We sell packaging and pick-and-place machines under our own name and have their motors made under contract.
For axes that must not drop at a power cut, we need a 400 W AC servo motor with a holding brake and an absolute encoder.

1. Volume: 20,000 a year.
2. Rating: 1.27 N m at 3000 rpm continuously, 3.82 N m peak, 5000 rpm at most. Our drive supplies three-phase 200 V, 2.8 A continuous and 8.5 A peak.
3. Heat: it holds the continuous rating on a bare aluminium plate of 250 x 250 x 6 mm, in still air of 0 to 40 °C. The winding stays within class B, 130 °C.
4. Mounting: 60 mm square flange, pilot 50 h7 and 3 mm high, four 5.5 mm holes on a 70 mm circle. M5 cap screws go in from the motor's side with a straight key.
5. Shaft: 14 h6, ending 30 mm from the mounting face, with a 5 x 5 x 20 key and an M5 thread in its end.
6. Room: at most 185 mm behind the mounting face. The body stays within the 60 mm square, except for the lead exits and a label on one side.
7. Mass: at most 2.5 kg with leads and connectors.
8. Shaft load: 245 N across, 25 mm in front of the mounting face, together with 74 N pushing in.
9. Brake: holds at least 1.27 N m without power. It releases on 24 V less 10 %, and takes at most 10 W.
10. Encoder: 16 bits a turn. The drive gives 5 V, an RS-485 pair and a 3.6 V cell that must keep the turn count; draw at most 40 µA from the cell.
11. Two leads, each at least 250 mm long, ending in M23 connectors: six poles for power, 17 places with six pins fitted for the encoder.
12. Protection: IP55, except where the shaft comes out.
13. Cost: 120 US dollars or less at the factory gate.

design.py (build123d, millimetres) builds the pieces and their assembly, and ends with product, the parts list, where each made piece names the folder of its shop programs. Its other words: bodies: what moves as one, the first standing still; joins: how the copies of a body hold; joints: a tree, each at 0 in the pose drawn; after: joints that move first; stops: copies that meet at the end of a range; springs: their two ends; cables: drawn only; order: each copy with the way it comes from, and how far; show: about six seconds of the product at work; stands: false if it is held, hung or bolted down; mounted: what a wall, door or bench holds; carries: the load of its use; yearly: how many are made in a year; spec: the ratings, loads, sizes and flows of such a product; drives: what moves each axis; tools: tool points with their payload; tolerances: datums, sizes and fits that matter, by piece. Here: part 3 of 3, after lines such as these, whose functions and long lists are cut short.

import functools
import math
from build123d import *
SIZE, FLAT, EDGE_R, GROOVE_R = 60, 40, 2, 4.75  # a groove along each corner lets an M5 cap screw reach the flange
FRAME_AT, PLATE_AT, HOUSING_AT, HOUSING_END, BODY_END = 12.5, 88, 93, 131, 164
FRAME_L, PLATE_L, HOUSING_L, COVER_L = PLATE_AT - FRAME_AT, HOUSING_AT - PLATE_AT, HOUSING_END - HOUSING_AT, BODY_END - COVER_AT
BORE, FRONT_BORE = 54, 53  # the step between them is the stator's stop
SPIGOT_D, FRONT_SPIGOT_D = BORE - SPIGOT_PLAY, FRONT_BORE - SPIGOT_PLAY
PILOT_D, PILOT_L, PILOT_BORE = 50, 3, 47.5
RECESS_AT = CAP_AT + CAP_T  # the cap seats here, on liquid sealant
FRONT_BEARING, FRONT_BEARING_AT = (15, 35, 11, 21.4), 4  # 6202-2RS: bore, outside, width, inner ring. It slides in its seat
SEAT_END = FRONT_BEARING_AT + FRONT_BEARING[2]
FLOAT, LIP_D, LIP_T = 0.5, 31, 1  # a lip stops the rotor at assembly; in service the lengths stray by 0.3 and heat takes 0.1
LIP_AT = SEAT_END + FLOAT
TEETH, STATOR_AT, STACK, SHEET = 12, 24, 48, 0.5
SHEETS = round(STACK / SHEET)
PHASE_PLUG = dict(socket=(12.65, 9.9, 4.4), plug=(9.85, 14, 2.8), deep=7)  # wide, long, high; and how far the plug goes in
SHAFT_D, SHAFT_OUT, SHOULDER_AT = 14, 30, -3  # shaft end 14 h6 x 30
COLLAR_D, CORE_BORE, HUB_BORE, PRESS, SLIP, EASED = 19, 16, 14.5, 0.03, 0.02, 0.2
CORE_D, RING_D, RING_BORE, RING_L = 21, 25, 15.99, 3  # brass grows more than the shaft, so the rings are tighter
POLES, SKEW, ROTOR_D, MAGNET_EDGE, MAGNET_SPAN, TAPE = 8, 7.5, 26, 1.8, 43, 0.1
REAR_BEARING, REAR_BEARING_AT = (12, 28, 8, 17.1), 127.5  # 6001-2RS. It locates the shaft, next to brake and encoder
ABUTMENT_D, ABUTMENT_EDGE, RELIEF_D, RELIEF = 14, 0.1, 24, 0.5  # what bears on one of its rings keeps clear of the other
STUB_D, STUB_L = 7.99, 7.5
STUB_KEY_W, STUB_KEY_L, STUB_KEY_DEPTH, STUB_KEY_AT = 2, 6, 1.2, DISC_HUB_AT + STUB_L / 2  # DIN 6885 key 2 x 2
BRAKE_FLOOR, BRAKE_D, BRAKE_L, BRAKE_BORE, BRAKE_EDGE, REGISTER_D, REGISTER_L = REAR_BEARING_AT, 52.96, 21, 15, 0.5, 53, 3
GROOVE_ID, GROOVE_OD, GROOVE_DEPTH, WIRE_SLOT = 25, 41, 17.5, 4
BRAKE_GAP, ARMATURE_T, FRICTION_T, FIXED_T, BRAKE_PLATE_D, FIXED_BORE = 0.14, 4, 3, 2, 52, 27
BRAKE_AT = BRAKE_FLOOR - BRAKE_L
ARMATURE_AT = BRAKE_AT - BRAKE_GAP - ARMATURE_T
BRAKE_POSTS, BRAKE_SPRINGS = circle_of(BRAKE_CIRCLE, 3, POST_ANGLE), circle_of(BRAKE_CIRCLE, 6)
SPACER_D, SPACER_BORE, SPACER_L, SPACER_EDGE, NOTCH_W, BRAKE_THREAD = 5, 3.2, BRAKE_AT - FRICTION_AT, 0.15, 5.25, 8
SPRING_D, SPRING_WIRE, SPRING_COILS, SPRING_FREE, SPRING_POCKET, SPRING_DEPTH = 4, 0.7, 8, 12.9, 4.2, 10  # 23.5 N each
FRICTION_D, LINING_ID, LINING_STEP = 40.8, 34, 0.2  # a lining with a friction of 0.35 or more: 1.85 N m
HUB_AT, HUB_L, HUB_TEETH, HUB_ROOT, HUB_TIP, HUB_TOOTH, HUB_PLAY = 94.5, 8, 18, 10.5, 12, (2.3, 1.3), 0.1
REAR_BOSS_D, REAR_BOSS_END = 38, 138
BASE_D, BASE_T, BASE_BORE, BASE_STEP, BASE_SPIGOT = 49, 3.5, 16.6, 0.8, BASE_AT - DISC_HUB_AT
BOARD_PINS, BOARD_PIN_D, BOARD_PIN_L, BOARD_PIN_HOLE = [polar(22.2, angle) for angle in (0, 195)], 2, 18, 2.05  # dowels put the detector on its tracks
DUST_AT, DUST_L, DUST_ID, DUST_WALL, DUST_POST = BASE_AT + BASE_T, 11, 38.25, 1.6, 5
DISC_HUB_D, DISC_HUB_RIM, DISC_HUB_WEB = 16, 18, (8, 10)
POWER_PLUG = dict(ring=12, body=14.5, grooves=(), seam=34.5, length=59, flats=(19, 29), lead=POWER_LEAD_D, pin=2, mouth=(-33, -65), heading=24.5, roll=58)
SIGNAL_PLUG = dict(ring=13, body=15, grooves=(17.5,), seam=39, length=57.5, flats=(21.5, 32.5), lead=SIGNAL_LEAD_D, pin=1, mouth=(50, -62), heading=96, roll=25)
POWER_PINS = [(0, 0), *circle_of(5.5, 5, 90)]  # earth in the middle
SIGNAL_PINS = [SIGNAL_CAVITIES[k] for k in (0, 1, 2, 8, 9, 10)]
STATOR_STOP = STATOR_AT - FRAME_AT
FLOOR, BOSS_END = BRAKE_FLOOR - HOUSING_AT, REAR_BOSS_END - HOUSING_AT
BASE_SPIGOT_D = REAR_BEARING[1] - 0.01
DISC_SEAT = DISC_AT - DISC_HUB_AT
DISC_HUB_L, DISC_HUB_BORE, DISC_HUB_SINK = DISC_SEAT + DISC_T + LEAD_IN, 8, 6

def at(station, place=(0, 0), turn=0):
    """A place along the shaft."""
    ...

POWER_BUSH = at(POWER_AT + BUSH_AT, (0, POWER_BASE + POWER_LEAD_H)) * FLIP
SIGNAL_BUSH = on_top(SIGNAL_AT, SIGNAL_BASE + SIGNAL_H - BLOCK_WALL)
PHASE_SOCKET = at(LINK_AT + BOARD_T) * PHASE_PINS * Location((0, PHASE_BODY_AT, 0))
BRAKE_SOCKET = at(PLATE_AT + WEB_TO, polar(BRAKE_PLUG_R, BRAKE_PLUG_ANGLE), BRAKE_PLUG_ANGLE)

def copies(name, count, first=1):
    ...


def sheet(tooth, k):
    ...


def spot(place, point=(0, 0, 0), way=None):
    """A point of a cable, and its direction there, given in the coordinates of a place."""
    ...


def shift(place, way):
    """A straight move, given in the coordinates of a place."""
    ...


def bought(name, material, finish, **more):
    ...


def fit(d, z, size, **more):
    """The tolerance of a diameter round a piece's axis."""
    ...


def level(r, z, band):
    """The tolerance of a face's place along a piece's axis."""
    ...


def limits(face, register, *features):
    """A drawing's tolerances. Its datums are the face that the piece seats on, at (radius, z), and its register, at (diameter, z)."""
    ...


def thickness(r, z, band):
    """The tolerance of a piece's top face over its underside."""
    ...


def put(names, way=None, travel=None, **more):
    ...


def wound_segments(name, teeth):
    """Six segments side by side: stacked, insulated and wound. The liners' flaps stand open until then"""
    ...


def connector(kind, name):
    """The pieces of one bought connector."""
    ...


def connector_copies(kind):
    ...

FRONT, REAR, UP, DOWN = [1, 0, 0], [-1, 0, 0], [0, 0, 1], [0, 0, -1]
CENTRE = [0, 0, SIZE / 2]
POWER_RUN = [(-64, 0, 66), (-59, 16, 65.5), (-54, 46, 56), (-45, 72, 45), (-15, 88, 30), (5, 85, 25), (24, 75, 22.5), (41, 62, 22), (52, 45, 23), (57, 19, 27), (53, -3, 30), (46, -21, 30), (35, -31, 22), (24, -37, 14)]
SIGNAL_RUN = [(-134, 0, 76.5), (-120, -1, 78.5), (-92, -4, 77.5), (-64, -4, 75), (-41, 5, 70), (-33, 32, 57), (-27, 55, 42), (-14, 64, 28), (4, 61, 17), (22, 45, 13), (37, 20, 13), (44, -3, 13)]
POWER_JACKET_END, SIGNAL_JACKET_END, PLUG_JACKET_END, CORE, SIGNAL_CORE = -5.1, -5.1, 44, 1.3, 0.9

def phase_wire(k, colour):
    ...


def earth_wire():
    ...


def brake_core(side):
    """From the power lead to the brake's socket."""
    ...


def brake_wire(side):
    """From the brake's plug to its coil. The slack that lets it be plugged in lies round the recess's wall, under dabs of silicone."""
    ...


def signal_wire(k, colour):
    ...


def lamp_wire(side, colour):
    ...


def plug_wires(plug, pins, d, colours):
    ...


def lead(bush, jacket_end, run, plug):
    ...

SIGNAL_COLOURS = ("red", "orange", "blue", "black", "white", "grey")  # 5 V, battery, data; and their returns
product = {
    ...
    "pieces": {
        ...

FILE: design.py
        "Signal lead ferrule": bought("crimp flange for 6 mm cable", "brass", "brass"),
        "Cover screw, thread lock": {"bought": "ISO7045 M3x35", "finish": "blackened steel"},
        "Earth washer": {"bought": "DIN137 M3"},
        "Earth screw": {"bought": "ISO7045 M3x6"},
        "Bearing cap screw, thread lock": {"bought": "ISO7045 M2x6", "finish": "blackened steel"},
        "Brake plate screw, thread lock": {"bought": "ISO7380 M3x16"},
        "Brake mounting screw, thread lock": {"bought": "ISO4762 M3x10"},
        "Base screw, thread lock": {"bought": "ISO7045 M2x10"},
        "Disc hub screw, thread lock": {"bought": "ISO4762 M3x8"},
        "Board screw, thread lock": {"bought": "ISO7045 M2x16"},
        "Power block screw, thread lock": {"bought": "ISO7045 M2x12", "finish": "blackened steel"},
        "Signal block screw, thread lock": {"bought": "ISO7045 M2x10", "finish": "blackened steel"},
        **connector("Power", "M23 power connector, coupling plug with 6 pins, 630 V 20 A"),
        **connector("Signal", "M23 signal connector, coupling plug with 17 places and 6 pins, 125 V 7 A"),
        "Shaft wrap": bought("rust-preventing PE film, wrapped", "LDPE", "clear", flexible=True),
        "Wrap band": bought("rubber band 16 x 1.5", "rubber NR", "#d8c45a rubber"),
    },
    "bodies": {  # the friction disc floats along its hub, and wrap and bands come off before the shaft turns
        "stator": ["Front flange-1"],
        "rotor": ["Shaft-1", "Shaft key-1", "Rotor core-1", *copies("Balance ring", 2), *copies("Rotor magnet", 2 * POLES), "Magnet wrap-1", "Front bearing inner ring-1", "Circlip-1",
                  "Rear bearing inner ring-1", "Brake hub-1", "Hub key-1", "Friction disc-1", "Disc hub-1", "Disc hub key-1", "Turn magnet-1", "Code disc-1", "Disc hub screw, thread lock-1",
                  "Shaft wrap-1", *copies("Wrap band", 2)],
        "armature": ["Brake armature-1"],
    },
    "joins": [
        *[[sheet(tooth, k), sheet(tooth, k + 1), "glue"] for tooth in range(TEETH) for k in range(SHEETS - 1)],  # bonding varnish
        *[[sheet(tooth, SHEETS - 1), "Rear potting-1", "glue"] for tooth in range(TEETH)],
        *[[f"Tooth insulator-{2 * tooth + end + 1}", sheet(tooth, end * (SHEETS - 1)), "glue"] for tooth in range(TEETH) for end in (0, 1)],  # pegged, then bonded by the potting
        *[[f"Stator coil-{tooth + 1}", f"Tooth insulator-{2 * tooth + 1}", "linked"] for tooth in range(TEETH)],
        *[[f"Terminal pin-{2 * tooth + end}", other, how] for tooth in range(TEETH) for end in (1, 2)
          for other, how in ((f"Tooth insulator-{2 * tooth + 2}", "press"), (f"Stator coil-{tooth + 1}", "solder"), ("Connection board-1", "solder"))],
        ["Phase socket-1", "Connection board-1", "solder"], ["Brake socket-1", "Centre plate-1", "glue"],
        ["Front spring pin-1", "Front flange-1", "press"], ["Rear spring pin-1", "Centre plate-1", "press"],
        *[[name, "Encoder base-1", "press"] for name in copies("Board dowel", 2)],
        ["Front potting-1", "Frame-1", "glue"], ["Rear potting-1", "Frame-1", "glue"],  # the frame is also shrunk on the ring of segments, and that fit takes the torque
        ["Label-1", "Frame-1", "glue"],
        *[[name, "Shaft-1", "press"] for name in ("Hub key-1", "Disc hub key-1", "Rotor core-1", "Balance ring-1", "Balance ring-2", "Front bearing inner ring-1", "Rear bearing inner ring-1")],
        ["Brake hub-1", "Shaft-1", "glue"],
        *[[name, "Rotor core-1", "glue"] for name in copies("Rotor magnet", 2 * POLES)],
        ["Magnet wrap-1", "Rotor magnet-1", "glue"],
        ["Brake bobbin-1", "Brake magnet body-1", "glue"], ["Brake coil-1", "Brake bobbin-1", "linked"],
        ["Code disc-1", "Disc hub-1", "glue"], ["Turn magnet-1", "Disc hub-1", "glue"], ["Encoder lamp-1", "Dust ring-1", "glue"],
        ["Encoder detector-1", "Encoder board-1", "solder"],
        *[[f"{kind} plug-1", f"{kind} socket-1", "press"] for kind in ("Phase", "Brake")],  # each also latches
        ["Power lead bush-1", "Power lead block-1", "press"], ["Signal lead bush-1", "Signal lead block-1", "press"],
        ["Shaft wrap-1", "Shaft-1", "clamp"],  # packing: a film wound on and held by its bands, over a key that is pressed into its keyway
        *[[name, "Shaft wrap-1", "tie"] for name in copies("Wrap band", 2)],
    ],
    "joints": [
        {"name": "brake", "type": "slide", "on": "stator", "moves": "armature", "at": [-ARMATURE_AT, 0, SIZE / 2], "axis": REAR, "range": [0, BRAKE_GAP]},  # the coil releases it, the springs apply it
        {"name": "shaft", "type": "hinge", "on": "stator", "moves": "rotor", "at": CENTRE, "axis": FRONT, "after": {"brake": BRAKE_GAP}},
    ],
    "stops": [{"joint": "brake", "at": 0, "between": ["Brake armature-1", "Friction disc-1"]}, {"joint": "brake", "at": BRAKE_GAP, "between": ["Brake armature-1", "Brake magnet body-1"]}],
    "springs": [{"copy": f"Brake spring-{k + 1}", "from": ["armature", spot(at(BRAKE_AT - BRAKE_GAP, place))[1]], "to": spot(at(BRAKE_AT + SPRING_DEPTH, place))} for k, place in enumerate(BRAKE_SPRINGS)],
    "drives": [{"joint": "shaft", "by": ["Stator coil-1", "Rotor magnet-1"], "rated": 1.27, "peak": 3.82, "speed": 5000 * 6, "brake": True}],
    "tools": [{"on": "Shaft-1", "at": [SHAFT_OUT, 0, SIZE / 2], "payload_kg": 25}],
    # Rails. The drive with its fuses and overload trip, the brake relay and the stop circuit are in the machine's cabinet.
    #   200 V three-phase, 2.8 A (8.5 A peak), from the drive: power lead, cores U V W (0.5 mm2) -> phase plug -> connection board -> twelve coils in star
    #   earth: power lead, green core -> earth lug on the centre plate's bare pad -> spring pins -> frame, flange and housing
    #   24 V 0.32 A, from the brake relay, which has the suppressor and drops at a stop: power lead, two cores -> brake plug -> brake coil
    #   5 V 0.1 A from the drive, RS-485 pair: signal lead -> encoder board -> detector, transceiver and lamp (15 mA)
    #   3.6 V 20 uA from the drive's battery: signal lead -> encoder board -> its sleeping controller and the two turn sensors alone
    # The cores run on unbroken inside each jacket, and the signal lead has a screen that ends on its connector's shell
    "cables": [
        lead(POWER_BUSH, POWER_JACKET_END, POWER_RUN, POWER_PLUG), lead(SIGNAL_BUSH, SIGNAL_JACKET_END, SIGNAL_RUN, SIGNAL_PLUG),
        phase_wire(0, "red"), phase_wire(1, "white"), phase_wire(2, "blue"), earth_wire(),
        brake_core(1), brake_core(-1), brake_wire(1), brake_wire(-1),
        *[signal_wire(k, colour) for k, colour in enumerate(SIGNAL_COLOURS)],
        lamp_wire(-1, "black"), lamp_wire(1, "red"),
        *plug_wires(POWER_PLUG, POWER_PINS, CORE, ("green", "red", "white", "blue", "black", "black")),
        *plug_wires(SIGNAL_PLUG, SIGNAL_PINS, SIGNAL_CORE, SIGNAL_COLOURS),
    ],
    "order": [
        {"group": "rotor", "steps": [
            put("Shaft-1"), put("Balance ring-1", REAR, 125), put("Rotor core-1", REAR, 125),
            put(copies("Rotor magnet", POLES), REAR, 125), put(copies("Rotor magnet", POLES, POLES + 1), REAR, 100), put("Balance ring-2", REAR, 75),  # each magnet is laid on from the side
            put("Magnet wrap-1", in_place="wound"), put(["Front bearing inner ring-1", "Front bearing outer ring-1"], FRONT, 48), put("Circlip-1", FRONT, 36), put("Disc hub key-1", DOWN, 12)]},
        wound_segments("even segments", range(0, TEETH, 2)),
        wound_segments("odd segments", range(1, TEETH, 2)),
        {"group": "connection board", "steps": [put("Connection board-1"), put("Phase socket-1", REAR, 6)]},
        {"group": "stator", "steps": [
            put("@even segments"), put("@odd segments", REAR, 70), put("@connection board", REAR, 6), put("Frame-1", FRONT, 80),
            put(["Front potting-1", "Rear potting-1"], in_place="poured")]},
        {"group": "centre plate", "steps": [put("Centre plate-1"), put("Grommet-1", FRONT, 8), put("Rear spring pin-1", REAR, 15)]},
        {"group": "brake plug", "steps": [put("Brake socket-1"), put("Brake plug-1", path=[shift(BRAKE_SOCKET, (0, 8, 0))])]},
        {"group": "brake coil", "steps": [put("Brake bobbin-1"), put("Brake coil-1", in_place="wound")]},
        {"group": "brake", "steps": [
            put("Brake magnet body-1"), put("@brake coil", FRONT, 19), put(copies("Brake spring", 6), FRONT, 13), put(copies("Brake spacer", 3), FRONT, 5), put("Brake armature-1", FRONT, 10),
            put("Friction disc-1", FRONT, 8), put("Brake fixed plate-1", FRONT, 5), put(copies("Brake plate screw, thread lock", 3), FRONT, 19)]},  # a toothed mandrel centres the disc while they are tightened
        {"group": "brake housing", "steps": [put("Brake housing-1"), put("@brake", FRONT, 38), put(copies("Brake mounting screw, thread lock", 3), REAR, 18)]},
        {"group": "dust ring", "steps": [put("Dust ring-1"), put("Encoder lamp-1", FRONT, 10)]},
        {"group": "encoder base", "steps": [put("Encoder base-1"), put(copies("Board dowel", 2), REAR, 6)]},
        {"group": "disc hub", "steps": [put("Disc hub-1"), put("Turn magnet-1", REAR, 4)]},
        {"group": "encoder board", "steps": [put("Encoder board-1"), put("Encoder detector-1", FRONT, 4)]},
        {"group": "power block", "steps": [put("Power lead block-1"), put("Power lead bush-1", FRONT, 5), put("Power lead ferrule-1", DOWN, 14)]},  # the lead is pushed through both, and the ferrule crimped in place
        {"group": "signal block", "steps": [put("Signal lead block-1"), put("Signal lead bush-1", DOWN, 10), put("Signal lead ferrule-1", DOWN, 8)]},
        put("Front flange-1"), put("Front spring pin-1", REAR, 12), put("@rotor", FRONT, 150), put("Wave washer-1", FRONT, 36),
        put("Bearing cap-1", FRONT, 36), put(copies("Bearing cap screw, thread lock", 3), FRONT, 14), put("@stator", REAR, 134),
        # the power lead is wired while the frame's rear is open: its crimped contacts go down through the slot, and click into their housings inside
        put("Power block gasket-1", UP, 12), put("@power block", UP, 14), put("Phase plug-1", path=[shift(PHASE_SOCKET, (0, PHASE_PLUG["deep"] + 0.5, 0)), [-66, 0, 0]]),
        put("@centre plate", REAR, 62), put("Earth tooth washer-1", REAR, 8), put("Earth lug-1", REAR, 8), put("Earth washer-1", REAR, 8), put("Earth screw-1", REAR, 10),
        put("Hub key-1", DOWN, 26), put("Brake hub-1", REAR, 50), put("@brake plug", REAR, 10),
        # the shaft is turned until the teeth drop in, the housing is closed before its bolts go in, and 24 V on the lead lets the disc find its middle
        put("@brake housing", REAR, 56), put(copies("Tie bolt", 4), REAR, 140), put(copies("Power block screw, thread lock", 2), UP, 18),
        put(["Rear bearing inner ring-1", "Rear bearing outer ring-1"], REAR, 18), put("@encoder base", REAR, 10), put(copies("Base screw, thread lock", 3), REAR, 16),
        put("@dust ring", REAR, 16), put("@disc hub", REAR, 22), put("Disc hub screw, thread lock-1", REAR, 20), put("Code disc-1", REAR, 8),
        put("@encoder board", REAR, 6), put(copies("Board screw, thread lock", 3), REAR, 19),  # the encoder then stores its zero to the magnets, and its error over a turn
        put("Cover gasket-1", REAR, 28), put("Encoder cover-1", REAR, 28), put(copies("Cover screw, thread lock", 4), REAR, 44),
        # the signal lead goes through block, gaskets and cover before its cores are soldered to the board
        put("Signal block gasket-1", UP, 5), put("@signal block", UP, 6), put(copies("Signal block screw, thread lock", 2), UP, 14),
        put(connector_copies("Power"), UP, 30), put(connector_copies("Signal"), UP, 30),  # each is built on its lead, piece by piece
        put("Label-1", UP, 15), put("Shaft key-1", DOWN, 8), put("Shaft wrap-1", in_place="wound"), put("Wrap band-1", in_place="tied"), put("Wrap band-2", in_place="tied"),
    ],
    "show": [{"move": {"brake": BRAKE_GAP}, "seconds": 0.3}, {"move": {"shaft": 180}, "seconds": 0.8}, {"move": {"shaft": 90}, "seconds": 0.6},
             {"move": {"shaft": 1080}, "seconds": 2, "steady": True}, {"move": {"shaft": 720}, "seconds": 1}, {"move": {"brake": 0}, "seconds": 0.3}],
    "tolerances": {  # the lengths between the two bearings are each held to 0.05; they set the preload and the shaft's tip
        "Front flange": limits((SIZE / 2 - 2, 0), (PILOT_D, -PILOT_L / 2), fit(PILOT_D, -PILOT_L / 2, "h7"), fit(FRONT_BEARING[1], SEAT_END - 5, "H7", position=0.025),
                               fit(FRONT_SPIGOT_D, FRAME_AT + 1, "h7", position=0.03), level(SIZE / 2 - 1.5, FRAME_AT, 0.05), level(FRONT_BEARING[1] / 2 + 1, RECESS_AT, 0.05),
                               level(LIP_D / 2 + 1, LIP_AT, 0.05)),
        "Frame": limits((SIZE / 2 - 1.5, 0), (BORE, FRAME_L / 2), fit(BORE, FRAME_L / 2, [-0.03, 0]), fit(FRONT_BORE, STATOR_STOP / 2, "H7", position=0.02), level(SIZE / 2 - 1.5, FRAME_L, 0.05)),
        "Centre plate": limits((SIZE / 2 - 1.5, 0), (SPIGOT_D, -1), fit(SPIGOT_D, -1, "h7"), fit(SPIGOT_D, PLATE_L + 1, "h7", position=0.03), level(SIZE / 2 - 1.5, PLATE_L, 0.05)),

        "Brake housing": limits((SIZE / 2 - 1.5, 0), (BORE, 1), fit(BORE, 1, "H7"), fit(REGISTER_D, FLOOR - 1, "H8"), fit(REAR_BEARING[1], FLOOR + 4, "H7", position=0.03),
                                level(REAR_BOSS_D / 2, FLOOR, 0.05), level(REAR_BOSS_D / 2 - 0.5, BOSS_END, 0.05)),
        "Shaft": limits((ABUTMENT_D / 2 - 0.5, REAR_BEARING_AT), (FRONT_BEARING[0], SEAT_END - 5),
                        fit(SHAFT_D, -SHAFT_OUT / 2, "h6", position=0.02, ra=0.8), fit(FRONT_BEARING[0], SEAT_END - 5, [0, 0.009], ra=0.4), fit(REAR_BEARING[0], REAR_BEARING_AT + 4, [0, 0.009], ra=0.4),
                        fit(CORE_BORE + PRESS, STATOR_AT + STACK / 2, [0, 0.011]), fit(HUB_BORE - SLIP, HUB_AT + HUB_L / 2, "h6"), fit(STUB_D, STUB_KEY_AT, "h6", position=0.01),
                        level(COLLAR_D / 2 - 1, SEAT_END, 0.05), level(HUB_BORE / 2 + 0.15, HUB_AT, 0.05)),
        "Rotor core": limits((CORE_D / 2 - 1, 0), (CORE_BORE, STACK / 2), fit(CORE_BORE, STACK / 2, "H7")),
        "Balance ring": limits((RING_D / 2 - 1, 0), (RING_BORE, RING_L / 2), fit(RING_BORE, RING_L / 2, "H7")),
        "Brake hub": limits((HUB_ROOT - 0.5, 0), (HUB_BORE, HUB_L / 2), fit(HUB_BORE, HUB_L / 2, "H7")),
        "Brake magnet body": limits((GROOVE_ID / 2 + 1, BRAKE_L), (BRAKE_D, BRAKE_L - 1.5), fit(BRAKE_D, BRAKE_L - 1.5, "h8"), level(GROOVE_ID / 2 - 1, 0, 0.05)),
        "Brake spacer": thickness((SPACER_D + SPACER_BORE) / 4, SPACER_L, 0.015),  # these three hold the brake's gap between 0.10 and 0.18
        "Friction disc": thickness((FRICTION_D + LINING_ID) / 4, FRICTION_T, 0.015),
        "Brake armature": thickness(LINING_ID / 2, ARMATURE_T, 0.01),
        "Encoder base": limits((RELIEF_D / 2 + 0.8, -BASE_SPIGOT), (BASE_SPIGOT_D, -1), fit(BASE_SPIGOT_D, -1, "h6"), level(BASE_D / 2 - 0.8, BASE_T, 0.03),  # these three hold the optical gap within 0.15
                               *[{"at": [*place, BASE_T / 2], "size": "H7", "position": 0.03} for place in BOARD_PINS]),
        "Dust ring": thickness(DUST_ID / 2 + 0.5, DUST_L, 0.08),
        "Disc hub": limits((DISC_HUB_D / 2 - 1, 0), (DISC_HUB_BORE, STUB_L / 2), fit(DISC_HUB_BORE, STUB_L / 2, "H7"), level(DISC_HUB_RIM / 2 - 1, DISC_SEAT, 0.03)),
    },
    "carries": [{"on": ["Shaft-1"], "newtons": 245}],
    "stands": False, "mounted": ["Front flange-1"],
    "spec": {"grams": 2200, "volts": 200, "watts": 400, "ip": 55, "rpm": 5000, "ambient": 40, "celsius": [0, 40],
             "loads": [{"on": "Shaft-1", "newtons": 245, "way": DOWN, "at": [SHAFT_OUT - 5, 0, SIZE / 2]}, {"on": "Shaft-1", "newtons": 74, "way": REAR, "at": [SHAFT_OUT, 0, SIZE / 2]},
                       {"joint": "shaft", "newton_metres": 3.82}],
             "mates": [["Front flange-1", "PCD 70"], ["Shaft-1", "M5"]]},
}
